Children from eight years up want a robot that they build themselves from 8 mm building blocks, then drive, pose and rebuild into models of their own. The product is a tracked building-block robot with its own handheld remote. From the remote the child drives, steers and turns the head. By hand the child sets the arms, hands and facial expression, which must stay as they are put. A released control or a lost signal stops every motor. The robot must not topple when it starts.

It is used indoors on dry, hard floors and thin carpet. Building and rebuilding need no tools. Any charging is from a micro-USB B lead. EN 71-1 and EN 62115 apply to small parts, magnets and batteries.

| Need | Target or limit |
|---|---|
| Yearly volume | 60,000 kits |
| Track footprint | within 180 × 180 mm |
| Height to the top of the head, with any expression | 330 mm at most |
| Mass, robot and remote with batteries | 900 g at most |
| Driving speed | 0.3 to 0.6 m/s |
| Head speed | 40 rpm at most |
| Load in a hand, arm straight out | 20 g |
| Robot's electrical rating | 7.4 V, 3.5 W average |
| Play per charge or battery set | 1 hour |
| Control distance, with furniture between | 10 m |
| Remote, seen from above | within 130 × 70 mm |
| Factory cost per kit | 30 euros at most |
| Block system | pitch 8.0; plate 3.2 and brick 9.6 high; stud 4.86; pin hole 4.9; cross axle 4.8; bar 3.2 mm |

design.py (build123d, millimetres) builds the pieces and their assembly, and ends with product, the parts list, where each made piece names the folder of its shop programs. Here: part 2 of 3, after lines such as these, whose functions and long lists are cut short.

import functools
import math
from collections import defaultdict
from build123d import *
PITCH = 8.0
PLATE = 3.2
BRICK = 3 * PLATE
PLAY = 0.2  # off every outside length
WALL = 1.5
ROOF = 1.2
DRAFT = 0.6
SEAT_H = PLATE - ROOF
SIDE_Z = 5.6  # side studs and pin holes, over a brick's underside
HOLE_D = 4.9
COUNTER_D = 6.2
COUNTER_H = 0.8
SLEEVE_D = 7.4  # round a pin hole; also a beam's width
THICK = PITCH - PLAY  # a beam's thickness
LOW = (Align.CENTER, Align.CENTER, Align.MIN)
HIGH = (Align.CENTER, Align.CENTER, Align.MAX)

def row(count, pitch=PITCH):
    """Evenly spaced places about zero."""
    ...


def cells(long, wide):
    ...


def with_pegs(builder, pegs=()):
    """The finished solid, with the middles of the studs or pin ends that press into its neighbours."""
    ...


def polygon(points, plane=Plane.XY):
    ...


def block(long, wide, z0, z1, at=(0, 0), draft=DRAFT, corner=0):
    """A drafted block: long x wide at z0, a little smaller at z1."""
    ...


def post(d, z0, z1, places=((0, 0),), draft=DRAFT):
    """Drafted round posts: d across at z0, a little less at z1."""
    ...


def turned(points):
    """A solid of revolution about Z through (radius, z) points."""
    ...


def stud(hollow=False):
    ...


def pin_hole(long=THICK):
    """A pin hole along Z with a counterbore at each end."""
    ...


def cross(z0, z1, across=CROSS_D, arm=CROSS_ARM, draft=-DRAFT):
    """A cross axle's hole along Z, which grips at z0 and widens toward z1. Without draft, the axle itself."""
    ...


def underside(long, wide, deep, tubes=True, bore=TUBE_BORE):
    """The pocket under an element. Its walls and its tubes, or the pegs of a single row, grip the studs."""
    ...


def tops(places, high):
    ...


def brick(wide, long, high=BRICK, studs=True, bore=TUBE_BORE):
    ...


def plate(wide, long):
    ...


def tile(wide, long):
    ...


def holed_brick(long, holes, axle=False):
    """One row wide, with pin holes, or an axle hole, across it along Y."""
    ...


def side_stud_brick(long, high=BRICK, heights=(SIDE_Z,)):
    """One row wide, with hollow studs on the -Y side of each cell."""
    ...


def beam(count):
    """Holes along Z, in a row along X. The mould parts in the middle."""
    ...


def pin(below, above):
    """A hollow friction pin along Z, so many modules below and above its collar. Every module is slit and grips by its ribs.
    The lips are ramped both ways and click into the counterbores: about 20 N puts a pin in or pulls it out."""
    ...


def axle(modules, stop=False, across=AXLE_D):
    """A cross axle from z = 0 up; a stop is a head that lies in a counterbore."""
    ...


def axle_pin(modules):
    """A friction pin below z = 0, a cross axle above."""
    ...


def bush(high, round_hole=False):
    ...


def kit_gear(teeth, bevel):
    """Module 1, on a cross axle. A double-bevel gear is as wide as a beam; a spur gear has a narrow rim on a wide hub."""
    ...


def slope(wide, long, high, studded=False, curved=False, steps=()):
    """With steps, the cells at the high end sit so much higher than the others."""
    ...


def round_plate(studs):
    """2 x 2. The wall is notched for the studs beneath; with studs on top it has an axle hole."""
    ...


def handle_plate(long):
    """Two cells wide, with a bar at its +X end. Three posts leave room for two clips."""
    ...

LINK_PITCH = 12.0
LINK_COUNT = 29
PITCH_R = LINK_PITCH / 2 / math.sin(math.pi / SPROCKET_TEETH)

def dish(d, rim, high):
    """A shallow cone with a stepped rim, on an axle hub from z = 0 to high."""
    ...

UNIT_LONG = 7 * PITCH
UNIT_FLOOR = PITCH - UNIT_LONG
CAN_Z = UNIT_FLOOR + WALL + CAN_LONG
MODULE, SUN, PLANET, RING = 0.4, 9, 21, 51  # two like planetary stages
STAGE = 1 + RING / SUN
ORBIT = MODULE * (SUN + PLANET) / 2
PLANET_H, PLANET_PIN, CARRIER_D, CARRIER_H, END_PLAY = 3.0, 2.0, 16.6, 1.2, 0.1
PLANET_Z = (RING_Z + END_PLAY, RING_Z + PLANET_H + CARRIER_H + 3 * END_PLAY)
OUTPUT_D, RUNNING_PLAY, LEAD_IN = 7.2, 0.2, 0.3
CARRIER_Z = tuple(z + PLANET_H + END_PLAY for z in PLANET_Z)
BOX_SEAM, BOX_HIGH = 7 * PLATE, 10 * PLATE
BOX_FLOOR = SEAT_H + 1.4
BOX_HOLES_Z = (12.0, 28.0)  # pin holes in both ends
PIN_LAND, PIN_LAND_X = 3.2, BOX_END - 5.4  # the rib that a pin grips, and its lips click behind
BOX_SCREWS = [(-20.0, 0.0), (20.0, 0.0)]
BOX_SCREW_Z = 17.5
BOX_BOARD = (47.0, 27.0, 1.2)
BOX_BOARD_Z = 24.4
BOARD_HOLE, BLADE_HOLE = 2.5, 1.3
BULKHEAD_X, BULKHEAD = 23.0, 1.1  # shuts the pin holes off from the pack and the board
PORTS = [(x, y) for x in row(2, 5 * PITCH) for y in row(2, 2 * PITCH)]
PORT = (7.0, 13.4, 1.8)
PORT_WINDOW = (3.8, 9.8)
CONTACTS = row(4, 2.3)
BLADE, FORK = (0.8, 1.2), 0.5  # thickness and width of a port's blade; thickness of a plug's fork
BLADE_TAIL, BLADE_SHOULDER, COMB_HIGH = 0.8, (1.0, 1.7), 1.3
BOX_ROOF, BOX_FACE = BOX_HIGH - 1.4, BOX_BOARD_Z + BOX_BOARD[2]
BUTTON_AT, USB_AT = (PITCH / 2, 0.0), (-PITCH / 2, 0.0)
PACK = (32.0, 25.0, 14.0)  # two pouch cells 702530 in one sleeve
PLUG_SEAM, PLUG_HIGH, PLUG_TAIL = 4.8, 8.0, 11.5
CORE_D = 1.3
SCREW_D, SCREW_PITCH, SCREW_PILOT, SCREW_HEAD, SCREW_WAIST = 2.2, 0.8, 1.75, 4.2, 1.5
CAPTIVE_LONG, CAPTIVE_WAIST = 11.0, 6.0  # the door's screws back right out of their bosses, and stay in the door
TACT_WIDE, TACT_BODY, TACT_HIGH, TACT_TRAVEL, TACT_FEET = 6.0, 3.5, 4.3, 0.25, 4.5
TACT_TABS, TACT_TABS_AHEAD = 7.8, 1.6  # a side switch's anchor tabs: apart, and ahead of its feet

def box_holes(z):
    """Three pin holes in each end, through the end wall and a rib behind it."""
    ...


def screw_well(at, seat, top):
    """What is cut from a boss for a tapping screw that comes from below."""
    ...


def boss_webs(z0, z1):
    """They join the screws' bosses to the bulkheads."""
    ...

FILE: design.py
def make_box_base():
    long, wide = 8 * PITCH - PLAY, 4 * PITCH - PLAY
    with BuildPart() as part:
        add(block(long, wide, BOX_SEAM, 0, draft=0.55))
        add(block(long - 3.4, wide - 3.4, BOX_SEAM, BOX_FLOOR, draft=0.55), mode=Mode.SUBTRACT)
        add(underside(8, 4, SEAT_H), mode=Mode.SUBTRACT)
        for side in (-1, 1):
            add(block(PIN_LAND, wide - 2, BOX_FLOOR - 0.5, BOX_HOLES_Z[0] + 4.5, (side * PIN_LAND_X, 0)))
            add(block(1.5, 2 * PITCH, BOX_FLOOR - 0.5, BOX_FLOOR + PACK[2], (side * (PACK[0] / 2 + 1.2), 0)))  # the pack's bay
            half = [(wide / 2 - 1, BOX_FLOOR - 0.5), (wide / 2 - 1, BOX_SEAM), (wide / 2 - 1.8, BOX_SEAM), (wide / 2 - 1.85, BOX_BOARD_Z - 0.6), (wide / 2 - 2.3, BOX_BOARD_Z)]
            bulkhead = extrude(polygon(half + [(-y, z) for y, z in half[::-1]], Plane.YZ.offset(side * BULKHEAD_X)), 1, both=True, mode=Mode.PRIVATE)
            add(bulkhead & block(BULKHEAD + 0.3, 2 * wide, BOX_FLOOR - 0.5, BOX_BOARD_Z, (side * BULKHEAD_X, 0), 0.55))  # it carries the board, and leads the lid on
        add(post(7.6, BOX_FLOOR - 0.5, BOX_SCREW_Z + ROOF, BOX_SCREWS))
        add(post(5, BOX_SCREW_Z, BOX_BOARD_Z, BOX_SCREWS))
        add(boss_webs(BOX_FLOOR - 0.5, BOX_BOARD_Z))
        for at in BOX_SCREWS:
            add(block(2 * PITCH - 1, PITCH - 1, 0, SEAT_H, at, 0), mode=Mode.SUBTRACT)  # no tubes in the driver's way
            add(screw_well(at, BOX_SCREW_Z, BOX_BOARD_Z), mode=Mode.SUBTRACT)
        add(box_holes(BOX_HOLES_Z[0]), mode=Mode.SUBTRACT)
    return with_pegs(part)


def port(at, z):
    """The raised rim of a port, notched in its long sides."""
    with BuildPart() as part:
        add(block(*PORT[:2], z - 0.2, z + PORT[2], at, corner=2.4))
        with Locations(*[(at[0], at[1] + y, z + PORT[2]) for y in row(2, 3.6)]):
            Box(PITCH, 1.6, 1, mode=Mode.SUBTRACT)
    return part.part


def make_box_lid():
    long, wide, roof = 8 * PITCH - PLAY, 4 * PITCH - PLAY, BOX_ROOF
    studs = [(x, y) for x, y in cells(4, 4) if abs(x) > PITCH or abs(y) > PITCH]
    with BuildPart() as part:
        add(block(long, wide, BOX_SEAM, BOX_HIGH))
        add(block(long - 3.4, wide - 3.4, BOX_SEAM, roof), mode=Mode.SUBTRACT)
        for side in (-1, 1):
            add(block(PIN_LAND, wide - 2, roof + 0.5, BOX_SEAM + 1, (side * PIN_LAND_X, 0)))
            add(block(BULKHEAD, wide - 2, roof + 0.5, BOX_FACE, (side * BULKHEAD_X, 0)))
        add(post(4.8, roof + 0.5, BOX_FACE, BOX_SCREWS))
        add(boss_webs(roof + 0.5, BOX_FACE))
        add(post(SCREW_PILOT, BOX_BOARD_Z, BOX_HIGH - 1, BOX_SCREWS, 0), mode=Mode.SUBTRACT)
        with Locations(*[(x, y, BOX_HIGH) for x, y in studs]):
            add(stud())
        for at in PORTS:
            add(port(at, BOX_HIGH))
            add(block(*PORT_WINDOW, roof, BOX_HIGH + PLATE, at, -DRAFT), mode=Mode.SUBTRACT)
        with Locations(*[(x + PORT[0] / 2 + 1.7, y + dy, BOX_HIGH) for x, y in PORTS if x > 0 for dy in row(2, 6.4)]):
            Box(1.6, 1.6, 1, mode=Mode.SUBTRACT)  # two square sockets over each upper port
        add(block(6.4, 6.4, roof, BOX_HIGH + 1, BUTTON_AT, -DRAFT, 0.8), mode=Mode.SUBTRACT)
        add(block(8.6, 8.6, roof, roof + 0.4, BUTTON_AT), mode=Mode.SUBTRACT)  # 0.3 over the button's flange
        with BuildSketch(Plane.XY.offset(roof)), Locations(USB_AT):  # micro-USB B
            add(polygon([(-1.8, -4.4), (1.2, -4.4), (1.8, -3.8), (1.8, 3.8), (1.2, 4.4), (-1.8, 4.4)]))
        extrude(amount=PLATE, mode=Mode.SUBTRACT)
        add(box_holes(BOX_HOLES_Z[1]), mode=Mode.SUBTRACT)
    return with_pegs(part, tops(studs, BOX_HIGH))


def make_box_button():
    """Clear, so that the lamp beside the switch shows through. It stands on the switch, its flange under the lid."""
    with BuildPart() as part:
        add(block(8, 8, -0.2, 0.8))
        add(block(6, 6, 0.7, 2.7, corner=0.7))
        add(post(4.2, -0.2, 0, draft=0), mode=Mode.SUBTRACT)
        add(post(3, 2.7, 2.3, draft=30), mode=Mode.SUBTRACT)
    return with_pegs(part)


def make_receiver_board():
    with BuildPart() as part:
        with BuildSketch():
            RectangleRounded(*BOX_BOARD[:2], 1)
            with Locations(*BOX_SCREWS):
                Circle(BOARD_HOLE / 2, mode=Mode.SUBTRACT)
            with Locations(*[(x, y + c) for x, y in PORTS for c in CONTACTS]):
                Circle(BLADE_HOLE / 2, mode=Mode.SUBTRACT)
        extrude(amount=BOX_BOARD[2])
    return with_pegs(part)


BLADE_TIP = BOX_HIGH + PORT[2] - 0.2 - BOX_FACE
BLADE_HALF = [(-BOX_BOARD[2] - 1, BLADE_TAIL / 2), (0, BLADE_TAIL / 2), (0, BLADE_SHOULDER[1] / 2), (BLADE_SHOULDER[0], BLADE_SHOULDER[1] / 2), (BLADE_SHOULDER[0], BLADE[1] / 2), (BLADE_TIP - 0.4, BLADE[1] / 2), (BLADE_TIP, BLADE[1] / 2 - 0.2)]


def make_port_contact():
    """Flat, long along X: a tail for the board, a shoulder that stands on it at x = 0, and a pointed blade."""
    with BuildPart() as part:
        extrude(polygon(BLADE_HALF + [(x, -y) for x, y in BLADE_HALF[::-1]]), BLADE[0], dir=(0, 0, 1))
    return with_pegs(part)


def make_port_carrier():
    """Stands on the board at z = 0, with four blades pressed in from below. Its shoulder lies under the lid, and its head in the lid's window, which places it."""
    shoulder, floor = BOX_ROOF - BOX_FACE - 0.1, BOX_HIGH - BOX_FACE
    with BuildPart() as part:
        add(block(PORT_WINDOW[0] + 0.6, PORT_WINDOW[1] + 0.6, 0, shoulder))
        add(block(PORT_WINDOW[0] - 0.1, PORT_WINDOW[1] - 0.1, shoulder, floor, draft=0))
        chamfer(part.edges().group_by(Axis.Z)[-1], LEAD_IN)
        for y in row(3, CONTACTS[1] - CONTACTS[0]):  # a rib between each two blades
            add(block(PORT_WINDOW[0] - 0.8, 0.7, floor, floor + COMB_HIGH, (0, y), 0))
        add(block(BLADE[0] + 0.3, 2 * CONTACTS[-1] + BLADE_SHOULDER[1] + 0.2, 0, BLADE_SHOULDER[0], draft=0), mode=Mode.SUBTRACT)
        with Locations(*[(0, c, 0) for c in CONTACTS]):
            Box(BLADE[0] - 0.02, BLADE[1] - 0.06, floor, align=LOW, mode=Mode.SUBTRACT)
    return with_pegs(part)


FORK_GAP, FORK_ROOT, FORK_LEGS, FORK_WIDE = BLADE[0] - 0.2, 5.9, 4.3, 4.6
PLUG_FLOOR, FORK_TOP = PLATE + 0.2, PLUG_HIGH - ROOF - 0.1
PRONG = [(FORK_ROOT, 0.6), (1.5, 0.6), (0.9, FORK_GAP / 2), (0.7, FORK_GAP / 2), (0.2, 0.8), (0.2, 1.3), (0.9, 1.1), (FORK_ROOT, 1.1)]
FORK_LEG = [(FORK_ROOT, 1.6), (SEAT_H + 0.2, 1.6), (SEAT_H + 0.2, FORK_LEGS / 2), (PLUG_FLOOR, FORK_LEGS / 2), (PLUG_FLOOR, FORK_WIDE / 2), (FORK_TOP, FORK_WIDE / 2)]
FORK_HALF = PRONG + FORK_LEG + [(FORK_TOP, BLADE[0] / 2), (PLUG_HIGH + 1.6, BLADE[0] / 2)]


def make_plug_contact():
    """Flat, long along X: two prongs for the blade below, two legs whose shoulders are trapped between base and cap, and a blade for the next plug."""
    with BuildPart() as part:
        extrude(polygon(FORK_HALF + [(x, -y) for x, y in FORK_HALF[::-1]]), FORK, dir=(0, 0, 1))
    return with_pegs(part)


def plug_half(z0, z1):
    with BuildPart() as part:
        add(block(2 * PITCH - PLAY, 2 * PITCH - PLAY, z0, z1))
        add(block(PLUG_TAIL - 6, THICK + 0.4, z0, z1 - math.copysign(0.4, z1 - z0), ((PLUG_TAIL + 6) / 2, 0)))
    return part.part


def make_plug_base():
    """2 x 2: seats for two studs at -X, the port's room at +X, the lead's tail beyond."""
    with BuildPart() as part:
        add(plug_half(PLUG_SEAM, 0))
        with Locations(Location((-PITCH / 2, 0, 0), (0, 0, 90))):
            add(underside(2, 1, SEAT_H), mode=Mode.SUBTRACT)
        add(block(2 * PITCH - 3.2, 2 * PITCH - 3.2, PLUG_SEAM, PLUG_FLOOR), mode=Mode.SUBTRACT)
        add(block(PORT[0] + 0.3, PORT[1] + 0.3, 0, SEAT_H, (PITCH / 2, 0), corner=2.4), mode=Mode.SUBTRACT)
        add(block(PORT[0], 2 * PITCH, 0, SEAT_H, (PITCH + 0.5, 0), 0) & block(99, PORT[1] - 4, 0, SEAT_H, draft=0), mode=Mode.SUBTRACT)
        with Locations(*[(PITCH / 2, c, 0) for c in CONTACTS]):
            Box(FORK_LEGS - 0.08, FORK - 0.02, 3 * PLUG_SEAM, mode=Mode.SUBTRACT)
        add(block(PLUG_TAIL, 4 * CORE_D + 0.3, PLUG_SEAM, PLUG_FLOOR, (PLUG_TAIL / 2 + 3, 0), 0), mode=Mode.SUBTRACT)
    return with_pegs(part)


def make_plug_cap():
    studs = [(-PITCH / 2, y) for y in row(2)]
    with BuildPart() as part:
        add(plug_half(PLUG_SEAM, PLUG_HIGH))
        add(block(2 * PITCH - 3.2, 2 * PITCH - 3.2, PLUG_SEAM, PLUG_HIGH - ROOF), mode=Mode.SUBTRACT)
        for y in row(2, 2 * PITCH - 4.5):  # tongues locate it in the base for the weld
            add(block(2 * PITCH - 3.5, 1.1, PLUG_HIGH - 1, PLUG_SEAM - 1, (0, y), 0))
            add(block(2 * PITCH - 3.5, 1.1, PLUG_HIGH - 1, PLUG_SEAM, (0, y * 1.1), 0))
        add(block(1.2, 4 * CORE_D, PLUG_SEAM + 0.3, PLUG_SEAM - 0.25, (PLUG_TAIL - 2.5, 0)))  # bites the lead
        add(port((PITCH / 2, 0), PLUG_HIGH))
        add(block(*PORT_WINDOW, PLUG_HIGH - ROOF, PLUG_HIGH + PLATE, (PITCH / 2, 0), -DRAFT), mode=Mode.SUBTRACT)
        for y in row(3, CONTACTS[1] - CONTACTS[0]):  # a rib between each two blades
            add(block(PORT_WINDOW[0] + 0.4, 1.1, PLUG_HIGH - ROOF, PLUG_HIGH + COMB_HIGH, (PITCH / 2, y), 0))
        add(block(2.6, 6, PLUG_HIGH, PLUG_HIGH - 0.7, (PLUG_TAIL - 2.1, 0), 0), mode=Mode.SUBTRACT)  # a sunk panel on the tail
        with Locations(*[(x, y, PLUG_HIGH) for x, y in studs]):
            add(stud(hollow=True))
    return with_pegs(part)


def make_lithium_pack():
    with BuildPart() as part:
        Box(*PACK, align=LOW)
        fillet(part.edges().filter_by(Axis.X), 2)
    return with_pegs(part)


def tapping_screw(long, waist=0.0):
    """With a waist, so much of the shank under the head is thinner than the thread's root."""
    neck = [(SCREW_D / 2, -waist - 0.3), (SCREW_WAIST / 2, -waist), (SCREW_WAIST / 2, 0)] if waist else [(SCREW_D / 2, 0)]
    with BuildPart() as part:
        add(turned([(0, -long), *([(0.7, -long), (SCREW_D / 2, 0.6 - long)] if waist else [(0.2, -long), (SCREW_D / 2, 1.76 - long)]), *neck, (SCREW_HEAD / 2, 0), (SCREW_HEAD / 2, 1.06), (1.4, 1.83), (0, 1.83)]))
        with Locations((0, 0, 1.83)):
            Box(2.2, 0.5, 1.8, mode=Mode.SUBTRACT)
            Box(0.5, 2.2, 1.8, mode=Mode.SUBTRACT)
    return with_pegs(part)


def make_long_screw():
    return tapping_screw(13)


def make_short_screw():
    return tapping_screw(CAPTIVE_LONG, CAPTIVE_WAIST)


def make_switch_body():
    with BuildPart() as part:
        Box(TACT_WIDE, TACT_WIDE, TACT_BODY, align=LOW)
        add(post(3.7, TACT_BODY - 1.3, TACT_BODY, draft=0), mode=Mode.SUBTRACT)
    return with_pegs(part)


def make_switch_plunger():
    with BuildPart() as part:
        add(post(3.5, TACT_BODY - 1.3 + TACT_TRAVEL, TACT_HIGH, draft=0))
    return with_pegs(part)


def make_side_switch_body():
    """Lies on the board with its +Y face, on two solder feet and the two anchor tabs of its bracket."""
    with BuildPart() as part:
        add(make_switch_body())
        with Locations(*[(x, 0, TACT_TABS_AHEAD) for x in row(2, TACT_WIDE + 0.6)]):
            Box(0.6, TACT_WIDE - 0.4, 2)
        with Locations(*[(x, TACT_WIDE / 2 - 0.15, z) for apart, z in ((TACT_FEET, 0), (TACT_TABS, TACT_TABS_AHEAD)) for x in row(2, apart)]):
            Box(1, 0.3, 2)
    return with_pegs(part)


def make_side_switch_plunger():
    return make_switch_plunger()


# ---------------------------------------------------------------- remote control
# Its own X runs from stick to stick, and -Y is toward the user.
REMOTE_HALF = [(9, -21), (17, -29), (37, -29), (48, -18), (48, 18), (37, 29)]
REMOTE_SEAM, REMOTE_EDGE, REMOTE_TOP, REMOTE_WALL = 14.0, 21.0, 25.0, 2.0
SEAM_LIP = 1.2  # the base's lip leads the top on
RAIL_X, RAIL_Z = 52.0, 10.0
STICKS = [(-27.0, -2.0), (27.0, -2.0)]
PIVOT_Z, ROCKER_R, ROCKER_WIDE, ROCKER_SWING = 20.5, 11.0, 11.0, 15
BEARINGS = [(x + side * (ROCKER_WIDE / 2 + 1.5), y) for x, y in STICKS for side in (-1, 1)]
SPRING_Y, SPRING_D, SPRING_WIRE, SPRING_PEG = 6.0, 3.6, 0.4, 2.4  # two springs centre each rocker
SPRING_FEET = [(x, y + way * SPRING_Y) for x, y in STICKS for way in (-1, 1)]
PEG_LOW = 0.6  # a rocker's pegs end so far under its axis, and stop on those of the base
STOP_Z = round(PIVOT_Z - (SPRING_Y + 1.05) * math.sin(math.radians(ROCKER_SWING)) - PEG_LOW * math.cos(math.radians(ROCKER_SWING)), 1)
MAGNET, MAGNET_Z = (3.0, 1.5, 2.0), -2.6  # a block, which fits its seat only with its poles along Y
REMOTE_BOARD = (80.0, 42.0, 1.2)
REMOTE_BOARD_AT, REMOTE_BOARD_Z = (0.0, 3.0), 14.4
REMOTE_FACE = REMOTE_BOARD_Z + REMOTE_BOARD[2]
SPRING_FITTED, SPRING_FREE = PIVOT_Z + 0.95 - REMOTE_FACE, 8.0
REMOTE_SCREWS = [(x, y) for x in (-36.5, 36.5) for y in (-14.5, 15.0)]
SLIDERS = [(-6.0, -5.0), (6.0, -5.0)]
SLIDER = (4.4, 8.6, 4.7, 2.0, 5.0)  # SS12D07VG5: body, travel and lever
SLIDER_PINS, SLIDER_PIN_HOLE, SLIDER_LEGS, SLIDER_LEG_HOLE = row(3, 2.0), 0.8, row(2, 8.2), 1.4
POWER_AT, LAMP_AT = (0.0, 8.0), (-8.0, 21.0)
KEYS = [(-24.0, 20.5), (24.0, 20.5)]  # the keys for the head, in the far wall
KEY_Z = REMOTE_FACE + TACT_WIDE / 2
KEY_NOTCH_Y, KEY_WALL_IN = REMOTE_HALF[-1][1] + 2, 0.4  # the middle of a key's notch; how far the wall has leant in at the key's upper edge
BAY_AT, BAY = (0.0, 4.0), (48.8, 22.0, 12.2)  # two AAA cells
AAA_LONG, AAA_D, AAA_NUB, AAA_Z = 44.3, 10.3, 1.2, 6.9
AAA_Y = [BAY_AT[1] + y for y in row(2, 10.8)]
DOOR_SCREWS = [(0.0, BAY_AT[1] + y) for y in row(2, BAY[1] + 8)]
DOOR_THICK, DOOR_SEAT = 1.4, 1.9
STRIP, STRIP_WIDE, STRIP_TAIL = 0.2, 4.0, 2.0
STRIP_X, STRIP_KNEE, STRIP_SEAT = (BAY[0] - STRIP) / 2, 12.4, 13.1  # a contact lies against the bay's end wall, its shoulders under the roof
STRIP_SLOT, POST_HOLE, PEG_HOLE = (0.6, STRIP_TAIL + 0.5), 3.6, SPRING_PEG + 0.2
CELL_PLAY = 0.3  # a cell moves so far before the ribs beside a contact stop it


def remote_body(levels):
    """Lofted through (z, inset) of the faceted outline."""
    outline = REMOTE_HALF + [(-x, y) for x, y in REMOTE_HALF[::-1]]
    with BuildPart() as part:
        for z, inset in levels:
            with BuildSketch(Plane.XY.offset(z)):
                add(polygon(outline))
                if inset:
                    offset(amount=-inset, kind=Kind.INTERSECTION)
        loft(ruled=True)
    return part.part


def door_outline(z0, z1, play):
    with BuildPart() as part:
        add(block(BAY[0] + 2 - play, BAY[1] + 2 - play, z0, z1, BAY_AT, 0, 1))
        add(block(8 - play, BAY[1] + 15.2 - play, z0, z1, BAY_AT, 0, 2))
    return part.part


def rail_face(x, thick):
    with BuildPart() as part:
        with BuildSketch(Plane.YZ.offset(x)), Locations((0, RAIL_Z)):
            SlotCenterToCenter(4 * PITCH, SLEEVE_D)
        extrude(amount=2, both=True)
        add(block(thick, 6 * PITCH, RAIL_Z, 0, (x, 0), 1) + block(thick, 6 * PITCH, RAIL_Z, 2 * RAIL_Z, (x, 0), 1), mode=Mode.INTERSECT)
    return part.part


def cell_mark(plus):
    """A cell's outline about the origin, to be sunk into the bay's roof, with its signs left standing; the nub is toward plus."""
    with BuildPart() as part:
        with BuildSketch():
            Rectangle(28, 7)
            with Locations((plus * 15, 0)):
                Rectangle(2, 3)
            with GridLocations(20, 0, 2, 1):
                Rectangle(1, 4, mode=Mode.SUBTRACT)
            with Locations((plus * 10, 0)):
                Rectangle(4, 1, mode=Mode.SUBTRACT)
        extrude(amount=0.25)
    return part.part


def make_remote_base():
    wall, door, end = REMOTE_WALL, DOOR_SEAT + DOOR_THICK, BAY[0] / 2
    with BuildPart() as part:
        add(remote_body([(0, 2.2), (2, 0.5), (RAIL_Z, 0), (REMOTE_SEAM, 0.1)]))
        add(remote_body([(REMOTE_SEAM, wall / 2 + 0.1), (REMOTE_SEAM + SEAM_LIP - 0.3, wall / 2 + 0.1), (REMOTE_SEAM + SEAM_LIP, wall / 2 + 0.4)]))
        add(remote_body([(wall, 2.8), (REMOTE_SEAM + SEAM_LIP, wall)]), mode=Mode.SUBTRACT)
        add(block(BAY[0] + 3.6, BAY[1] + 3.6, 1, BAY[2] + ROOF, BAY_AT, corner=1))
        add(block(BAY[0] + 5, BAY[1] + 5, 1, door + ROOF, BAY_AT, corner=1))
        add(block(11, BAY[1] + 18.2, 1, door + ROOF, BAY_AT, corner=2))
        add(post(5.2, 1, REMOTE_BOARD_Z, DOOR_SCREWS))
        add(post(7.6, 1, 8.5, REMOTE_SCREWS))
        add(post(5, 8, REMOTE_BOARD_Z, REMOTE_SCREWS))
        for at in BEARINGS:  # posts carry the board, and close the rockers' bearings through it
            add(block(2, 6, 1, REMOTE_BOARD_Z, at))
            add(block(1.6, 2.9, REMOTE_BOARD_Z - 1, PIVOT_Z - 1.6, at))
        add(post(SPRING_D + 0.2, 1, REMOTE_BOARD_Z, SPRING_FEET))  # under each spring, with a peg that comes up into it
        add(post(SPRING_PEG, REMOTE_BOARD_Z - 1, STOP_Z, SPRING_FEET, 1))
        for x, _ in KEYS:  # a tongue closes the notch under each key
            add(block(12.1, 1.4, REMOTE_SEAM - 1, KEY_Z - 2, (x, REMOTE_HALF[-1][1] - 1.15)))
        for side in (-1, 1):  # a rail of five pin holes, each in its sleeve, between two webs
            for y in row(5):
                with Locations(Location((side * (RAIL_X - 4.6), y, RAIL_Z), (0, 90 * side, 0))):
                    add(post(SLEEVE_D - 0.4, 0, 7.5, draft=0))
            add(rail_face(side * (RAIL_X + 3), 2))
            add(rail_face(side * (RAIL_X - 1), 1.1))
            with Locations(*[Location((side * (RAIL_X + 4), y, RAIL_Z), (0, -90 * side, 0)) for y in row(5)]):
                add(turned([(0, -1), (COUNTER_D / 2, -1), (COUNTER_D / 2, COUNTER_H), (HOLE_D / 2 + 0.08, COUNTER_H), (HOLE_D / 2, PITCH), (0, PITCH)]), mode=Mode.SUBTRACT)
        add(block(BAY[0] + 0.3, BAY[1], 0, BAY[2], BAY_AT, math.degrees(math.atan(0.15 / BAY[2]))), mode=Mode.SUBTRACT)
        add(door_outline(0, door, 0), mode=Mode.SUBTRACT)
        add(post(SCREW_D + 0.4, door, DOOR_SEAT + CAPTIVE_WAIST + 0.3, DOOR_SCREWS), mode=Mode.SUBTRACT)
        add(post(SCREW_PILOT + 0.05, door, DOOR_SEAT + CAPTIVE_LONG + 0.5, DOOR_SCREWS), mode=Mode.SUBTRACT)
        for at in REMOTE_SCREWS:
            add(screw_well(at, 7.3, REMOTE_BOARD_Z), mode=Mode.SUBTRACT)
        for plus, y in zip(SIDES.values(), AAA_Y):
            with Locations((0, y, BAY[2])):
                add(cell_mark(plus), mode=Mode.SUBTRACT)
            for side in (-1, 1):  # each contact's seat: the roof rises over its knee, and a slot grips the edges of its tail
                add(block(3.8, STRIP_WIDE + 2.4, BAY[2] + 0.5, REMOTE_BOARD_Z, (side * (end - 0.3), y)))
                add(block(1.1, STRIP_WIDE + 0.2, BAY[2] - 0.1, STRIP_SEAT, (side * (end - 0.55), y), 0), mode=Mode.SUBTRACT)
                add(block(0.8, STRIP_TAIL - 0.06, STRIP_SEAT, REMOTE_BOARD_Z, (side * (end - STRIP + 0.4), y), 0), mode=Mode.SUBTRACT)
                stop = AAA_LONG / 2 + CELL_PLAY - (AAA_NUB - 0.1) * (side == plus)  # only a nub reaches between the ribs at the plus end
                rib = polygon([(side * x, z) for x, z in ((end + 0.5, BAY[2] + 0.1), (stop - 0.05, BAY[2] + 0.1), (stop + 0.05, door + 2), (stop + 1.2, door + 0.4), (end + 0.5, door + 0.4))], Plane.XZ.offset(-y))
                ribs = extrude(rib, AAA_D / 2, both=True, mode=Mode.PRIVATE)
                for along in row(2, STRIP_WIDE + 2):
                    add(ribs & block(3 * end, 1.3, BAY[2] + 0.1, door, (0, y + along)))
    return with_pegs(part)


def make_remote_top():
    wall = REMOTE_WALL
    panel = lambda less: [(-6.5 + less, 0.5 + less), (6.5 - less, 0.5 + less), (12 - less, 8), (12 - less, 24.5 - less), (-12 + less, 24.5 - less), (-12 + less, 8)]
    with BuildPart() as part:
        add(remote_body([(REMOTE_SEAM, 0), (REMOTE_EDGE, 0.2), (REMOTE_TOP, 4)]))
        for z, less in ((REMOTE_TOP - 0.2, 0), (REMOTE_TOP + 2, 2)):  # the raised panel
            add(polygon(panel(less), Plane.XY.offset(z)))
        loft(ruled=True)
        for at in STICKS:
            for z, r in ((REMOTE_TOP - 0.2, 17), (REMOTE_TOP + 2.6, 14)):  # an octagonal bezel round a dome
                with BuildSketch(Plane.XY.offset(z)), Locations(at):
                    RegularPolygon(r, 8, rotation=22.5)
            loft(ruled=True)
            with Locations((*at, 0)):
                add(turned([(0, REMOTE_TOP + 2), (11.4, REMOTE_TOP + 2), (9.5, REMOTE_TOP + 3.6), (6, REMOTE_TOP + 5), (0, REMOTE_TOP + 5)]))
        add(remote_body([(REMOTE_SEAM, wall), (REMOTE_EDGE - 0.8, wall + 0.2), (REMOTE_TOP - wall, 4.8)]), mode=Mode.SUBTRACT)
        add(remote_body([(REMOTE_SEAM, wall / 2), (REMOTE_SEAM + SEAM_LIP + 0.1, wall / 2 + 0.05)]), mode=Mode.SUBTRACT)
        add(block(12, 16.6, REMOTE_TOP - wall, REMOTE_TOP + 0.2, (0, 12.3), 5), mode=Mode.SUBTRACT)
        for x, y in STICKS:
            with Locations((x, y, 0)):
                add(turned([(0, REMOTE_TOP - wall), (13.2, REMOTE_TOP - wall), (12, REMOTE_TOP + 0.8), (9, REMOTE_TOP + 1.4), (5.5, REMOTE_TOP + 3.2), (0, REMOTE_TOP + 3.2)]), mode=Mode.SUBTRACT)
            for side in (-1, 1):  # bearings for the rocker's pins
                add(block(3, 7, REMOTE_TOP + 3.6, REMOTE_FACE + 2, (x + side * (ROCKER_WIDE / 2 + 0.8), y)))
            add(block(ROCKER_WIDE + 0.7, 20.2, REMOTE_FACE, REMOTE_TOP + PITCH, (x, y)), mode=Mode.SUBTRACT)
            with BuildSketch(Plane.YZ.offset(x)), Locations((y, PIVOT_Z)):
                Circle(1.6)
                add(polygon([(-1.6, 0), (-1.7, -PITCH), (1.7, -PITCH), (1.6, 0)]))
            extrude(amount=ROCKER_WIDE / 2 + 2.6, both=True, mode=Mode.SUBTRACT)
        add(post(4.8, REMOTE_TOP - 1, REMOTE_FACE, REMOTE_SCREWS))
        add(post(SCREW_PILOT + 0.05, REMOTE_FACE, REMOTE_FACE + 6, REMOTE_SCREWS), mode=Mode.SUBTRACT)
        with Locations(*[(x, -13.5, REMOTE_TOP) for x in row(3)]):
            add(stud())
        for at in SLIDERS:
            add(block(3.2, 7, REMOTE_TOP - wall, REMOTE_TOP + 1, at, 0), mode=Mode.SUBTRACT)
        add(block(7.4, 4.4, REMOTE_TOP, REMOTE_TOP + 3, POWER_AT, 0, 1), mode=Mode.SUBTRACT)
        add(post(1.8, REMOTE_TOP + 2.5, REMOTE_TOP - wall - 0.5, [LAMP_AT]), mode=Mode.SUBTRACT)
        add(post(1.8, REMOTE_TOP, REMOTE_TOP - 0.8, [(-19, 21)]), mode=Mode.SUBTRACT)
        add(block(9, 7, REMOTE_TOP + 2, REMOTE_TOP + 1.4, (0, 17), 10, 1), mode=Mode.SUBTRACT)
        for x, _ in KEYS:
            add(block(12.5, 10, REMOTE_SEAM - 1, KEY_Z + 2.2, (x, KEY_NOTCH_Y)), mode=Mode.SUBTRACT)
    return with_pegs(part)


def make_battery_door():
    with BuildPart() as part:
        add(door_outline(DOOR_SEAT, DOOR_SEAT + DOOR_THICK, 0.4))
        add(block(BAY[0] - 0.6, BAY[1] - 0.6, DOOR_SEAT + 0.1, 0.1, BAY_AT, corner=1))
        add(block(BAY[0] - 3.4, BAY[1] - 3.4, DOOR_SEAT + DOOR_THICK, DOOR_THICK, BAY_AT), mode=Mode.SUBTRACT)
        add(post(SCREW_WAIST + 0.3, 0, PITCH, DOOR_SCREWS, 0), mode=Mode.SUBTRACT)  # under the thread's size: a screw cuts its way through once, and its waist then turns freely here
    return with_pegs(part)


ROCKER_TOP, SOCKET_DEEP, STICK_FREE = ROCKER_R + 1.5, 6.0, 5.0


def make_rocker():
    """Swings about X through the origin. The springs stand under its web. The magnet in its keel has its poles along Y, so the Hall sensor's field changes sign with the swing."""
    with BuildPart() as half:  # drafted along its Z, the pins' axis
        add(post(2 * ROCKER_R, 0, ROCKER_WIDE / 2, draft=1))
        add(post(2 * ROCKER_R + 0.4, 0, ROCKER_WIDE / 2 - 2, draft=1))  # a raised band
        add(post(2 * (ROCKER_R - WALL), 0, ROCKER_WIDE, draft=-1), mode=Mode.SUBTRACT)
        add(block(3 * ROCKER_R, 2 * ROCKER_R, 0, ROCKER_WIDE, (0, ROCKER_R + 0.9)), mode=Mode.INTERSECT)
        add(block(2 * ROCKER_R - 2, 1.6, 0, ROCKER_WIDE / 2, (0, 1.75)))
        add(block(5.1, 3.8, 0, 2.6, (0, -0.7)))
        add(post(3.8, 0, ROCKER_WIDE / 2))
        add(post(3, 0, ROCKER_WIDE / 2 + 2.2))
    with BuildPart() as part:
        with Locations(*[Location(Plane(origin=(0, 0, 0), x_dir=(0, side, 0), z_dir=(side, 0, 0))) for side in (-1, 1)]):
            add(half.part)
        add(post(SLEEVE_D - 0.4, ROCKER_TOP - SOCKET_DEEP - ROOF, ROCKER_TOP))
        add(post(3.4, 2, ROCKER_TOP - SOCKET_DEEP - 0.5))
        add(cross(ROCKER_TOP - SOCKET_DEEP, ROCKER_TOP, draft=0), mode=Mode.SUBTRACT)
        add(post(SPRING_PEG, 1.2, -PEG_LOW, [(0, -SPRING_Y), (0, SPRING_Y)], 5))
        add(block(MAGNET[0] + 0.15, MAGNET[1] + 0.15, MAGNET_Z, MAGNET_Z + MAGNET[2], draft=0), mode=Mode.SUBTRACT)
    return with_pegs(part)


def make_stick_knob():
    """An axle hole from z = 0 up, under a forked eye."""
    deep = 2 * PITCH - SOCKET_DEEP - STICK_FREE
    with BuildPart() as part:
        add(turned([(0, 0), (3.3, 0), (3.6, 0.6), (3.6, deep + 2.5), (0, deep + 2.5)]))
        with Locations(Location((0, 0, deep + 4), (90, 0, 0))):
            for way in (-1, 1):
                add(post(THICK + 0.4, 0, way * THICK / 2))
            add(pin_hole(), mode=Mode.SUBTRACT)
            for way in (-1, 1):
                add(block(2.6, 4, 0, way * PITCH, (0, 3), -DRAFT), mode=Mode.SUBTRACT)
        add(cross(deep, 0, draft=0), mode=Mode.SUBTRACT)
    return with_pegs(part)


def make_rocker_spring():
    with BuildPart() as part:
        Cylinder(SPRING_D / 2, SPRING_FITTED, align=LOW)
        Cylinder(SPRING_D / 2 - SPRING_WIRE, PIVOT_Z, align=LOW, mode=Mode.SUBTRACT)
    return with_pegs(part)


def make_magnet():
    with BuildPart() as part:
        Box(*MAGNET, align=LOW)
    return with_pegs(part)


POWER_FLANGE = REMOTE_TOP - 0.1 - REMOTE_FACE - TACT_HIGH  # 0.3 under the panel
KEY_FLANGE = REMOTE_HALF[-1][1] - REMOTE_WALL - KEY_WALL_IN - 0.3 - KEYS[0][1] - TACT_HIGH


def make_power_button():
    """Stands on its switch at z = 0, its flange under the panel."""
    flange = POWER_FLANGE
    with BuildPart() as part:
        add(post(3.4, flange - 0.5, 0))
        add(block(9.4, 6.4, flange - 1, flange))
        add(block(7, 4, flange, flange + 3, corner=0.9))
    return with_pegs(part)


def make_head_key():
    """Stands on its switch at z = 0, its flange behind the far wall."""
    flange = KEY_FLANGE
    with BuildPart() as part:
        add(post(3.4, flange - 0.5, 0))
        add(block(15, 3.6, flange - 1, flange))
        add(block(12, 3.6, flange, flange + KEY_WALL_IN + 4, corner=0.9))
    return with_pegs(part)


def make_slider_body():
    """Its pins and its frame's legs are cropped after soldering."""
    with BuildPart() as part:
        Box(*SLIDER[:3], align=LOW)
        for places, wide in ((SLIDER_PINS, 0.5), (SLIDER_LEGS, 1.1)):
            with Locations(*[(0, y, 0) for y in places]):
                Box(wide, 0.3, REMOTE_BOARD[2] + 0.7, align=HIGH)
        add(block(2.2, 2 + SLIDER[3], SLIDER[2] - 2, SLIDER[2], draft=0), mode=Mode.SUBTRACT)
    return with_pegs(part)


def make_slider_lever():
    with BuildPart() as part:
        add(block(2, 2, SLIDER[2] - 1.9, SLIDER[2] + SLIDER[4], (0, -SLIDER[3] / 2), 0))
    return with_pegs(part)


def make_remote_board():
    with BuildPart() as part:
        with BuildSketch():
            with Locations(REMOTE_BOARD_AT):
                RectangleRounded(*REMOTE_BOARD[:2], 4)
            with Locations(*REMOTE_SCREWS):
                Circle(BOARD_HOLE / 2, mode=Mode.SUBTRACT)
            with Locations(*[(x, y) for x in (-STRIP_X, STRIP_X) for y in AAA_Y]):
                SlotOverall(*STRIP_SLOT[::-1], rotation=90, mode=Mode.SUBTRACT)
            with Locations(*BEARINGS):
                Circle(POST_HOLE / 2, mode=Mode.SUBTRACT)
            with Locations(*SPRING_FEET):
                Circle(PEG_HOLE / 2, mode=Mode.SUBTRACT)
            for places, hole in ((SLIDER_PINS, SLIDER_PIN_HOLE), (SLIDER_LEGS, SLIDER_LEG_HOLE)):
                with Locations(*[(x, y + along) for x, y in SLIDERS for along in places]):
                    Circle(hole / 2, mode=Mode.SUBTRACT)
        extrude(amount=REMOTE_BOARD[2])
    return with_pegs(part)


STRIP_RADIUS, STRIP_BEND, STRIP_BACK, STRIP_FOOT = 1.4, 19, 52, 2.9
STRIP_FREE = 7
STRIP_LEG, STRIP_SHOULDER = REMOTE_FACE + 0.8 - STRIP_KNEE, STRIP_SEAT - STRIP_KNEE
STRIP_CREST = STRIP_RADIUS * (math.cos(math.radians(STRIP_BACK / 2 - STRIP_BEND)) / math.cos(math.radians(STRIP_BACK / 2)) - 1)  # what the bend's radius takes off

STRIP_TONGUE = (STRIP_X - STRIP / 2 - AAA_LONG / 2 + STRIP_CREST) / math.sin(math.radians(STRIP_BEND))


def make_cell_contact():
    """Its leg lies on z = 0 along -X and narrows to a tail; the tongue rises to a crest on the cell, and the foot beyond it leads the cell in."""
    knee = Vector(0, STRIP / 2)
    crest = knee + Vector(STRIP_TONGUE, 0).rotate(Axis.Z, STRIP_BEND)
    with BuildPart() as part:
        with BuildSketch(Plane.XZ):
            with BuildLine():
                FilletPolyline((-STRIP_LEG, STRIP / 2), knee, crest, crest + Vector(STRIP_FOOT, 0).rotate(Axis.Z, STRIP_BEND - STRIP_BACK), radius=STRIP_RADIUS)
            trace(line_width=STRIP)
        extrude(amount=STRIP_WIDE / 2, both=True)
        with Locations((-STRIP_SHOULDER, 0, 0)), GridLocations(0, STRIP_TAIL + STRIP_WIDE, 1, 2):
            Box(STRIP_LEG, STRIP_WIDE, 1, align=(Align.MAX, Align.CENTER, Align.CENTER), mode=Mode.SUBTRACT)
    return with_pegs(part)


def make_aaa_cell():
    with BuildPart() as part:
        shoulder = AAA_LONG - AAA_NUB
        add(turned([(0, 0), (4.75, 0), (AAA_D / 2, 0.5), (AAA_D / 2, shoulder - 0.5), (4.75, shoulder), (1.85, shoulder), (1.85, AAA_LONG), (0, AAA_LONG)]))
    return with_pegs(part)


# ---------------------------------------------------------------- the kit's standard elements


def make_axle_2():
    return axle(2)


def make_axle_3():
    return axle(3)


def make_axle_3_with_stop():
    return axle(3, stop=True)


def make_axle_5_with_stop():
    return axle(5, stop=True)


def make_axle_6():
    return axle(6)


def make_axle_brick_1x1():
    return holed_brick(1, [0], axle=True)


def make_axle_pin():
    return axle_pin(1)


def make_beam_15():
    return beam(15)


def make_beam_16():
    return beam(16)


def make_beam_3():
    return beam(3)


def make_beam_5():
    return beam(5)


def make_beam_7():
    return beam(7)


def make_beam_9():
    return beam(9)


def make_brick_1x1():
    return brick(1, 1)


def make_brick_1x2():
    return brick(1, 2)


def make_brick_1x3():
    return brick(1, 3)


def make_brick_1x4():
    return brick(1, 4)


def make_brick_1x6():
    return brick(1, 6)


def make_brick_2x2():
    return brick(2, 2)


def make_brick_2x3():
    return brick(2, 3)


def make_brick_2x4():
    return brick(2, 4)


def make_bush():
    return bush(PITCH)


def make_curved_slope_2x1():
    return slope(1, 2, 2 * PLATE + PLAY, curved=True, steps=(PLATE,))


def make_curved_slope_2x2():
    return slope(2, 2, 2 * PLATE, curved=True)


def make_curved_slope_4x1():
    return slope(1, 4, BRICK, curved=True, steps=(2 * PLATE, PLATE))


def make_dish_3x3():
    return dish(3 * PITCH, 0, EYE_DISH_HIGH)


def make_dish_4x4():
    return dish(4 * PITCH, DISH_RIM, DISH_HIGH)


def make_gear_12():
    return kit_gear(12, bevel=True)


def make_gear_16():
    return kit_gear(16, bevel=False)


def make_gear_20():
    return kit_gear(20, bevel=True)


def make_gear_24():
    return kit_gear(24, bevel=False)


def make_half_bush():
    return bush(PITCH / 2)


def make_handle_plate_1x2():
    return handle_plate(1)


def make_handle_plate_2x2():
    return handle_plate(2)


def make_long_axle_pin():
    return axle_pin(2)


def make_long_pin():
    return pin(1, 2)


def make_low_slope_1x1():
    return slope(1, 1, 2 * PLATE)


def make_low_slope_1x2():
    return slope(2, 1, 2 * PLATE)


def make_pin():
    return pin(1, 1)


def make_pin_brick_1x1():
    return holed_brick(1, [0])


def make_pin_brick_1x2():
    return holed_brick(2, row(1))


def make_pin_brick_1x6():
    return holed_brick(6, row(5))


def make_plate_1x1():
    return plate(1, 1)


def make_plate_1x2():
    return plate(1, 2)


def make_plate_1x3():
    return plate(1, 3)


def make_plate_1x4():
    return plate(1, 4)


def make_plate_1x6():
    return plate(1, 6)


def make_plate_1x8():
    return plate(1, 8)


def make_plate_2x2():
    return plate(2, 2)


def make_plate_2x3():
    return plate(2, 3)


def make_plate_2x4():
    return plate(2, 4)


def make_plate_2x6():
    return plate(2, 6)


def make_plate_2x8():
    return plate(2, 8)


def make_plate_4x4():
    return plate(4, 4)


def make_plate_6x8():
    return plate(6, 8)


def make_round_lens_2x2():
    with BuildPart() as part:
        add(round_plate(studs=False))
        with Locations((0, 0, PLATE)):
            add(stud(hollow=True))
    return with_pegs(part)


def make_round_plate_2x2():
    return round_plate(studs=True)


def make_round_tile_2x2():
    return round_plate(studs=False)


def make_side_stud_brick_1x1():
    return side_stud_brick(1)


def make_side_stud_brick_1x2():
    return side_stud_brick(2)


def make_side_stud_brick_1x4():
    return side_stud_brick(4)


def make_slope_3x1():
    return slope(1, 3, BRICK, studded=True)


def make_slope_4x2():
    return slope(2, 4, BRICK, studded=True)


def make_tile_1x1():
    return tile(1, 1)


def make_tile_1x2():
    return tile(1, 2)


def make_tile_1x4():
    return tile(1, 4)


def make_tile_2x4():
    return tile(2, 4)


MATERIALS = {"acetal (POM)": ("pin", "long_pin", "axle_pin", "long_axle_pin", "bush_pin", "friction_axle", "axle_3", "axle_6", "axle_3_with_stop", "axle_5_with_stop", "gear_12", "gear_16", "gear_20", "gear_24",
                              "track_link", "planet", "sun_carrier", "output_carrier", "axle_2", "eye_bridge"),
             "PC": ("box_button", "ball_brick", "socket_brick"), "PA6": ("motor_nose", "port_carrier"), "FR4": ("receiver_board", "remote_board"), "brass C360": ("pinion",),
             "brass C260": ("port_contact",), "phosphor bronze": ("plug_contact",), "spring steel": ("cell_contact",), "stainless steel 304": ("rocker_spring",)}


def material_of(folder):
    """The see-through elements are of clear ABS (MABS), so that they grip as the others do."""
    return next((material for material, folders in MATERIALS.items() if folder in folders), "ABS")


# ---------------------------------------------------------------- building
FINISHES = {"White": "#f3f2ee plastic", "Black": "#161616 plastic", "Red": "#c8151b plastic", "Grey": "#b4b9be plastic", "Mid grey": "#868b91 plastic", "Dark grey": "#565a60 plastic", "Yellow": "#f4c81e plastic", "Tan": "#d9bb7b plastic",
            "Blue": "#1565b0 plastic", "Orange": "#f47a1f plastic", "Clear red": "#b00c1c plastic", "Clear green": "#4fd07a plastic", "Clear": "clear"}
UP, DOWN, RIGHTWARD, LEFTWARD, FORWARD, BACKWARD = (0, 0, 1), (0, 0, -1), (1, 0, 0), (-1, 0, 0), (0, -1, 0), (0, 1, 0)
SIDES = {"left": 1, "right": -1}  # the robot's own
PLACES, BODIES = defaultdict(list), defaultdict(list, frame=[])
JOINS, JOINTS, COUPLES, DRIVES, STOPS, CABLES, SPRINGS, TOOLS, WHEELS = ([] for _ in range(9))


def facing(origin, z_dir, x_dir):
    return Location(Plane(origin=origin, x_dir=x_dir, z_dir=z_dir))


def point(frame, at=(0, 0, 0)):
    return [round(v, 3) for v in (frame * Pos(*at)).position]


def direction(frame, way=UP):
    return [round(v, 5) for v in (frame * Pos(*way)).position - frame.position]


class Section:
    """A sub-assembly on a grid of its own. Pieces are put in the order of assembly, each from the side that way names."""

    def __init__(self, name, frame=Location(), body="frame"):
        self.name, self.frame, self.body, self.steps, self.copies = name, frame, body, [], []

    def put(self, piece, place, way=UP, body=None, travel=30):
        """way is in the piece's own coordinates; None puts it with the piece before, as part of one bought unit."""
        PLACES[piece].append(self.frame * place)
        copy = f"{piece}-{len(PLACES[piece])}"
        BODIES[body or self.body].append(copy)
        self.copies.append(copy)
        if way is None:
            self.steps[-1]["put"].append(copy)
        else:
            self.steps.append({"put": [copy], "from": direction(self.frame * place, way), "travel": travel})
        return copy

    def stack(self, piece, x, y, level, turn=0, on=Location(), way=UP):
        """An element with its middle at x, y and its underside so many plates up."""
        return self.put(piece, on * Location((x, y, level * PLATE), (0, 0, turn)), way, travel=15)

    def fit(self, other, *moves):
        """A section that was built aside; moves lead from its place outward."""
        path = [direction(self.frame, move) for move in moves]
        way_in = {"path": path} if len(path) > 1 else {"from": list(Vector(path[0]).normalized()), "travel": round(Vector(path[0]).length)}
        self.steps += [{"group": other.name, "steps": other.steps}, {"put": ["@" + other.name], **way_in}]
        self.copies += other.copies


def hinge(name, frame, on="frame", **more):
    """About the frame's Z; the body that moves has the joint's name."""
    JOINTS.append({"name": name, "type": "hinge", "on": on, "moves": name, "at": point(frame), "axis": direction(frame), **more})


def slide(name, frame, way, travel, **more):
    JOINTS.append({"name": name, "type": "slide", "on": "frame", "moves": name, "at": point(frame), "axis": direction(frame, way), "range": [0, travel], **more})


def ball(name, frame, on, moves, pair, limits):
    JOINTS.append({"name": name, "type": "ball", "on": on, "moves": moves, "at": point(frame), "axis": direction(frame, RIGHTWARD), "range": limits, "holds_by": pair})
    JOINS.append([*pair, "snap"])


def gearing(follows, drive, ratio, between, **more):
    COUPLES.append({"follows": follows, "drive": drive, "ratio": ratio, "between": between, **more})


# Motor: 7.4 V, 11000 rpm free, 0.9 mN m at best efficiency, 4.5 mN m and 1 A stalled; the two stages, 44.4 to 1, pass 80%.
MOTOR_RPM, MOTOR_RATED, MOTOR_STALL, GEAR_EFFICIENCY = 11000, 0.0009, 0.0045, 0.8
HEAD_DUTY = 0.2  # the receiver ramps the head's channel up to this in 0.5 s: 30 rpm held, and some 7 degrees for a tap


def motor_unit(name, frame, output, angle, joint, reduction=1.0, duty=1.0):
    """Two planetary stages behind the output, which stands at angle. The unit drives joint through a further reduction.
    It is filled nose down, so that each planet drops onto its pin inside the ring."""
    unit, motor = Section(f"{name} motor unit", frame), Section(f"{name} motor", frame)
    rotor, first = f"{name} rotor", f"{name} first carrier"
    nose = unit.put("Mid grey motor nose", Location())
    carriers, planets = {}, {}
    for stage, piece, body, turn in ((1, "Orange output carrier", output, angle), (0, "White sun carrier", first, angle * STAGE)):
        carriers[stage] = unit.put(piece, Location((0, 0, CARRIER_Z[stage]), (0, 0, turn)), DOWN, body, 40)
        for k in range(3):
            name_k, place = f"{name} planet {3 * stage + k + 1}", Rot(0, 0, turn + 120 * k) * Location((ORBIT, 0, PLANET_Z[stage]), (0, 0, -turn * RING / PLANET))
            planets[stage, k] = (name_k, body, place, unit.put("White planet", place, DOWN, name_k))
    unit.put("Orange motor plate", Pos(0, 0, CAN_Z), DOWN)
    can = motor.put("Motor can", Pos(0, 0, CAN_Z))
    shaft = motor.put("Motor shaft", Pos(0, 0, CAN_Z), None, rotor)
    pinion = motor.put("Pinion", Location((0, 0, PLANET_Z[0] + END_PLAY / 2), (0, 0, angle * STAGE ** 2)), body=rotor)
    unit.fit(motor, (0, 0, -30))
    case = unit.put("Grey motor case", Location(), DOWN, travel=40)
    JOINS.extend([[case, nose, "snap"], [pinion, shaft, "press"]])
    hinge(first, frame * Pos(0, 0, CARRIER_Z[0]))
    hinge(rotor, frame * Pos(0, 0, CAN_Z))
    gearing(first, output, STAGE, [carriers[0], planets[1, 0][3]], planet=True)
    gearing(rotor, first, STAGE, [pinion, planets[0, 0][3]], planet=True)
    for name_k, body, place, copy in planets.values():
        hinge(name_k, frame * place, body)
        gearing(name_k, body, -RING / PLANET, [copy, nose], planet=True)
    ratio = STAGE ** 2 * reduction
    DRIVES.append({"joint": joint, "by": [can, shaft], "rated": round(MOTOR_RATED * ratio * GEAR_EFFICIENCY, 3), "peak": round(MOTOR_STALL * duty * ratio * GEAR_EFFICIENCY, 3), "speed": round(6 * MOTOR_RPM * duty / ratio), "brake": False})
    return unit


def lead(plug, unit, way):
    """A flat four-core lead from a plug to a motor unit, through (point, direction, across) of way. The inner cores are the motor's; the outer ones end blind in its case."""
    z, exit_z = PLUG_SEAM - CORE_D / 2 - 0.05, UNIT_FLOOR - 2.2
    route = [(point(plug, (x, 0, z)), direction(plug, RIGHTWARD), direction(plug, BACKWARD)) for x in ((PITCH + FORK_WIDE) / 2, PLUG_TAIL)] + way
    route += [(point(unit, (0, y, exit_z)), direction(unit, FORWARD), direction(unit, RIGHTWARD)) for y in (13, 9)]
    for core, end_y in zip(row(4, CORE_D), (7.8, 6.6, -6.6, 7.8)):
        through, last = [], Vector(route[0][2])
        if abs(core) > CORE_D:  # runs on between the forks, to the face of the outer one
            through.append(["frame", point(plug, (PITCH / 2 - 1, math.copysign(CONTACTS[-1] - (FORK + CORE_D) / 2, core), z)), direction(plug, RIGHTWARD)])
        for at, heading, across in route:
            last = Vector(across).normalized() * math.copysign(1, last.dot(Vector(across)))
            through.append(["frame", list(Vector(at) + last * core), list(Vector(heading).normalized())])
        end = Vector(point(unit, (0, end_y, exit_z))) + last * core
        CABLES.append({"d": CORE_D, "finish": "black rubber", "through": through + [["frame", list(end), direction(unit, FORWARD)]]})


# ---------------------------------------------------------------- chassis and tracks
AXLE_Z = 23.0
WHEELBASE = 13 * PITCH
TRACK_X = 7 * PITCH
WHEEL_AT = {"front": (-WHEELBASE / 2, AXLE_Z), "top": (-PITCH / 2, AXLE_Z + 4 * PITCH), "rear": (WHEELBASE / 2, AXLE_Z)}
DRIVEN = {"left": "front", "right": "rear"}
CROSS_Z, DECK_Z = AXLE_Z + PITCH, AXLE_Z + 2 * PITCH
LONG_X, FRAME_X, SIDE_X, OUTER_X = (k * PITCH for k in (3, 4, 5, 6))  # the rows of beams
UNIT_X = UNIT_LONG / 2
FRONT_ROWS, TORSO_ROWS = (-28, -20, -12), (4, 20)
HUB_X, DISH_RIM, DISH_HIGH = TRACK_X + PITCH / 2, 1.8, 4.4


def track_hinges(wheels):
    """The (y, z) of each hinge of a closed track round the front, top and rear wheel. What is over sags in the two upper runs."""
    def path(sag):
        points = []
        for k, (a, b, c) in enumerate(zip(wheels[-1:] + wheels, wheels, wheels[1:] + wheels)):
            bend = lambda p, q: 0 if p[1] == q[1] else math.atan(4 * sag / math.dist(p, q))
            heading = lambda p, q: math.atan2(q[1] - p[1], q[0] - p[0])
            start, end = heading(a, b) + bend(a, b), heading(b, c) - bend(b, c)
            rim = lambda p, angle: (p[0] - PITCH_R * math.sin(angle), p[1] + PITCH_R * math.cos(angle))
            points += [rim(b, start - (start - end) % math.tau * i / 200) for i in range(200)]
            p, q = rim(b, end), rim(c, heading(b, c) + bend(b, c))
            deep = math.tan(bend(b, c))
            points += [(p[0] + (q[0] - p[0]) * t + (q[1] - p[1]) * deep * t * (1 - t), p[1] + (q[1] - p[1]) * t - (q[0] - p[0]) * deep * t * (1 - t)) for t in (i / 200 for i in range(200))]
        return points[70:] + points + points

    def step(points):
        hinges = points[:1]
        for p, q in zip(points, points[1:]):
            near, far = math.dist(hinges[-1], p), math.dist(hinges[-1], q)
            if far >= LINK_PITCH and len(hinges) <= LINK_COUNT:
                hinges.append(tuple(u + (v - u) * (LINK_PITCH - near) / (far - near) for u, v in zip(p, q)))
        return hinges

    low, high = 0.0, 10.0
    for _ in range(30):
        sag = (low + high) / 2
        hinges = step(path(sag))
        low, high = (sag, high) if hinges[-1][1] > hinges[0][1] else (low, sag)
    return hinges[:-1]


def across(side, x, y, z, spin=0):
    """Z outward and X along the robot, spun about Z."""
    return facing((side * x, y, z), (side, 0, 0), (0, side, 0)) * Rot(0, 0, spin)


def wheel_joint(name, where):
    return f"{name} track" if where == DRIVEN[name] else f"{name} {where} wheel"


def seat_angle(side, wheel, hinges):
    """The spin that brings a sprocket's seat under a hinge of the track."""
    y, z = min(hinges, key=lambda h: abs(math.dist(h, wheel) - PITCH_R))
    return math.degrees(math.atan2(z - wheel[1], side * (y - wheel[0])))


def wheel(section, side, at, spin, body):
    place = lambda x: across(side, x, *at, spin)
    section.put("Black bush", place(SIDE_X + PITCH / 2), body=body)
    sprocket = section.put("Black sprocket", place(TRACK_X), body=body)
    section.put("Black dish 4x4", place(HUB_X), body=body)
    section.put("Grey half bush", place(HUB_X + DISH_HIGH - PLAY / 2), body=body)
    return sprocket


def side_frame(name, side, hinges):
    """The upright frame, its beams and the two idle wheels."""
    part = Section(f"{name} side frame")
    top = WHEEL_AT["top"][1]
    part.put("Black beam 15", across(side, SIDE_X, 4, AXLE_Z))
    for piece, y in (("Black pin", -36), ("Blue long pin", -20), ("Blue long pin", -4), ("Black pin", 28), ("Black pin", 44), ("Black pin", 60)):
        part.put(piece, across(side, SIDE_X - PITCH / 2, y, AXLE_Z), DOWN)
    for piece, y, z in (("Black beam 5", -36, AXLE_Z), ("Black frame 5x7", 12, DECK_Z), ("Black beam 3", 52, AXLE_Z)):
        part.put(piece, across(side, FRAME_X, y, z), DOWN)
    part.put("Black beam 5", across(side, OUTER_X, -12, AXLE_Z))
    for piece, y in (("Tan pin", -12), ("Black pin", 12)):
        part.put(piece, across(side, SIDE_X - PITCH / 2, y, top))
    part.put("Black beam 5", across(side, SIDE_X, WHEEL_AT["top"][0], top))
    part.sprockets = {}
    for where, at in WHEEL_AT.items():
        if where != DRIVEN[name]:
            body, spin = wheel_joint(name, where), seat_angle(side, at, hinges)
            part.put("Grey axle 5 with stop", across(side, UNIT_X, *at, spin), DOWN, body, 45)
            part.sprockets[where] = wheel(part, side, at, spin, body)
            hinge(body, facing((side * SIDE_X, *at), (side, 0, 0), UP))
    return part


def chassis(robot, hinges):
    """Cross beams under two long beams, the motors hung beneath, and a side frame on each side."""
    level = lambda x, y, z, turn=0: Location((x, y, z), (0, 0, turn))
    joint_z, motor_rows = (CROSS_Z + DECK_Z) / 2, [y + lug for y in row(2, WHEELBASE) for lug in (-PITCH, PITCH)]
    robot.put("Black beam 16", level(LONG_X, 0, DECK_Z, 90))
    for y in FRONT_ROWS + TORSO_ROWS:
        robot.put("Black pin", level(LONG_X, y, joint_z), DOWN)
        robot.put("Black beam 7" if y in FRONT_ROWS else "Black beam 9", level(0, y, CROSS_Z), DOWN)
        robot.put("Black pin", level(-LONG_X, y, joint_z))
    robot.put("Black beam 16", level(-LONG_X, 0, DECK_Z, 90))
    for y, piece, x in zip(FRONT_ROWS + TORSO_ROWS, ("Blue pin", "Red pin", "Black pin", "Blue long pin", "Blue long pin"), (16, 8, 16, 8, 8)):
        for side in SIDES.values():
            robot.put(piece, level(side * x, y, joint_z))
        robot.put("Black beam 5", level(0, y, DECK_Z))
    for side in SIDES.values():
        for y in motor_rows:
            robot.put("Blue pin", level(side * LONG_X, y, joint_z), DOWN)
        for y in TORSO_ROWS:
            robot.put("Black pin", level(side * FRAME_X, y, CROSS_Z - PITCH / 2), DOWN)
    robot.units, robot.sprockets = {}, {}
    for name, side in SIDES.items():
        at, joint = WHEEL_AT[DRIVEN[name]], f"{name} track"
        spin, frame = seat_angle(side, at, hinges), facing((side * UNIT_X, *at), (side, 0, 0), DOWN)
        unit = robot.units[name] = motor_unit(name, frame, joint, spin % 90, joint)
        robot.fit(unit, (0, 0, -30))
        hinge(joint, facing((side * SIDE_X, *at), (side, 0, 0), UP))
    for name, side in SIDES.items():
        at, joint = WHEEL_AT[DRIVEN[name]], f"{name} track"
        spin, part = seat_angle(side, at, hinges), side_frame(name, side, hinges)
        robot.fit(part, (0, 0, -9), (side * 40, 0, 0))
        robot.put("Grey axle 6", across(side, UNIT_X - PITCH, *at, spin), body=joint, travel=55)
        robot.sprockets[name] = {**part.sprockets, DRIVEN[name]: wheel(robot, side, at, spin, joint)}
        WHEELS.extend([wheel_joint(name, end), robot.sprockets[name][end]] for end in ("front", "rear"))


def track(robot, name, side, hinges):
    """Each link's hook snaps over the bar of the one before, and the closed loop is the chain that couples the three sprockets."""
    links, sprockets = {}, robot.sprockets[name]
    for a, b in zip(hinges, hinges[1:] + hinges):
        middle = ((a[0] + b[0]) / 2, (a[1] + b[1]) / 2)
        links[robot.put("Black track link", Location((side * TRACK_X, *middle), (math.degrees(math.atan2(b[1] - a[1], b[0] - a[0])), 0, 0)), travel=15)] = middle
    for link, (y, _) in links.items():  # the belt is all 29 links: those of the front half tie the top sprocket to the front one, and the others to the rear one
        end = "front" if y < 0 else "rear"
        gearing(f"{name} top wheel", wheel_joint(name, end), 1, [sprockets["top"], sprockets[end]], belt=link)
    loop = list(links)
    JOINS.extend([a, b, "snap"] for a, b in zip(loop, loop[1:] + loop))


# ---------------------------------------------------------------- torso
# The torso is stacked with its studs forward. Rows count down from the grilles; level 0 is the battery box's face.
TORSO_FOOT = DECK_Z + PITCH / 2
TOP_ROW_Z = TORSO_FOOT + 16.5 * PITCH
TORSO = facing((0, 0, 0), FORWARD, RIGHTWARD)
BACK = -15  # the back plates' level
NECK_FOOT = TOP_ROW_Z + 1.5 * PITCH
NECK_MOTOR = Location((0, 28, NECK_FOOT + PITCH), (0, 0, 180))
HEAD_Y, IDLER_AT, TAKE_OFF_AT = 12.0, (0, 44), (16, 52)
HEAD_GEAR, MOTOR_GEAR, TAKE_OFF_GEAR = 20, 12, 16
PINION_TURN = 180 / MOTOR_GEAR  # half a tooth


def row_z(r):
    return TOP_ROW_Z - r * PITCH


def stud_y(level):
    """Of the side studs or pin holes of a brick at that level."""
    return -level * PLATE - SIDE_Z


def button(section, name, place, way=UP, switch="Switch"):
    """A tactile switch on a board. The cap that rides on its plunger belongs to the body of that name."""
    body = section.put(f"{switch} body", place, way)
    plunger = section.put(f"{switch} plunger", place, None, name)
    slide(name, section.frame * place * Pos(0, 0, TACT_HIGH), DOWN, TACT_TRAVEL, holds_by=[body, plunger])
    return body
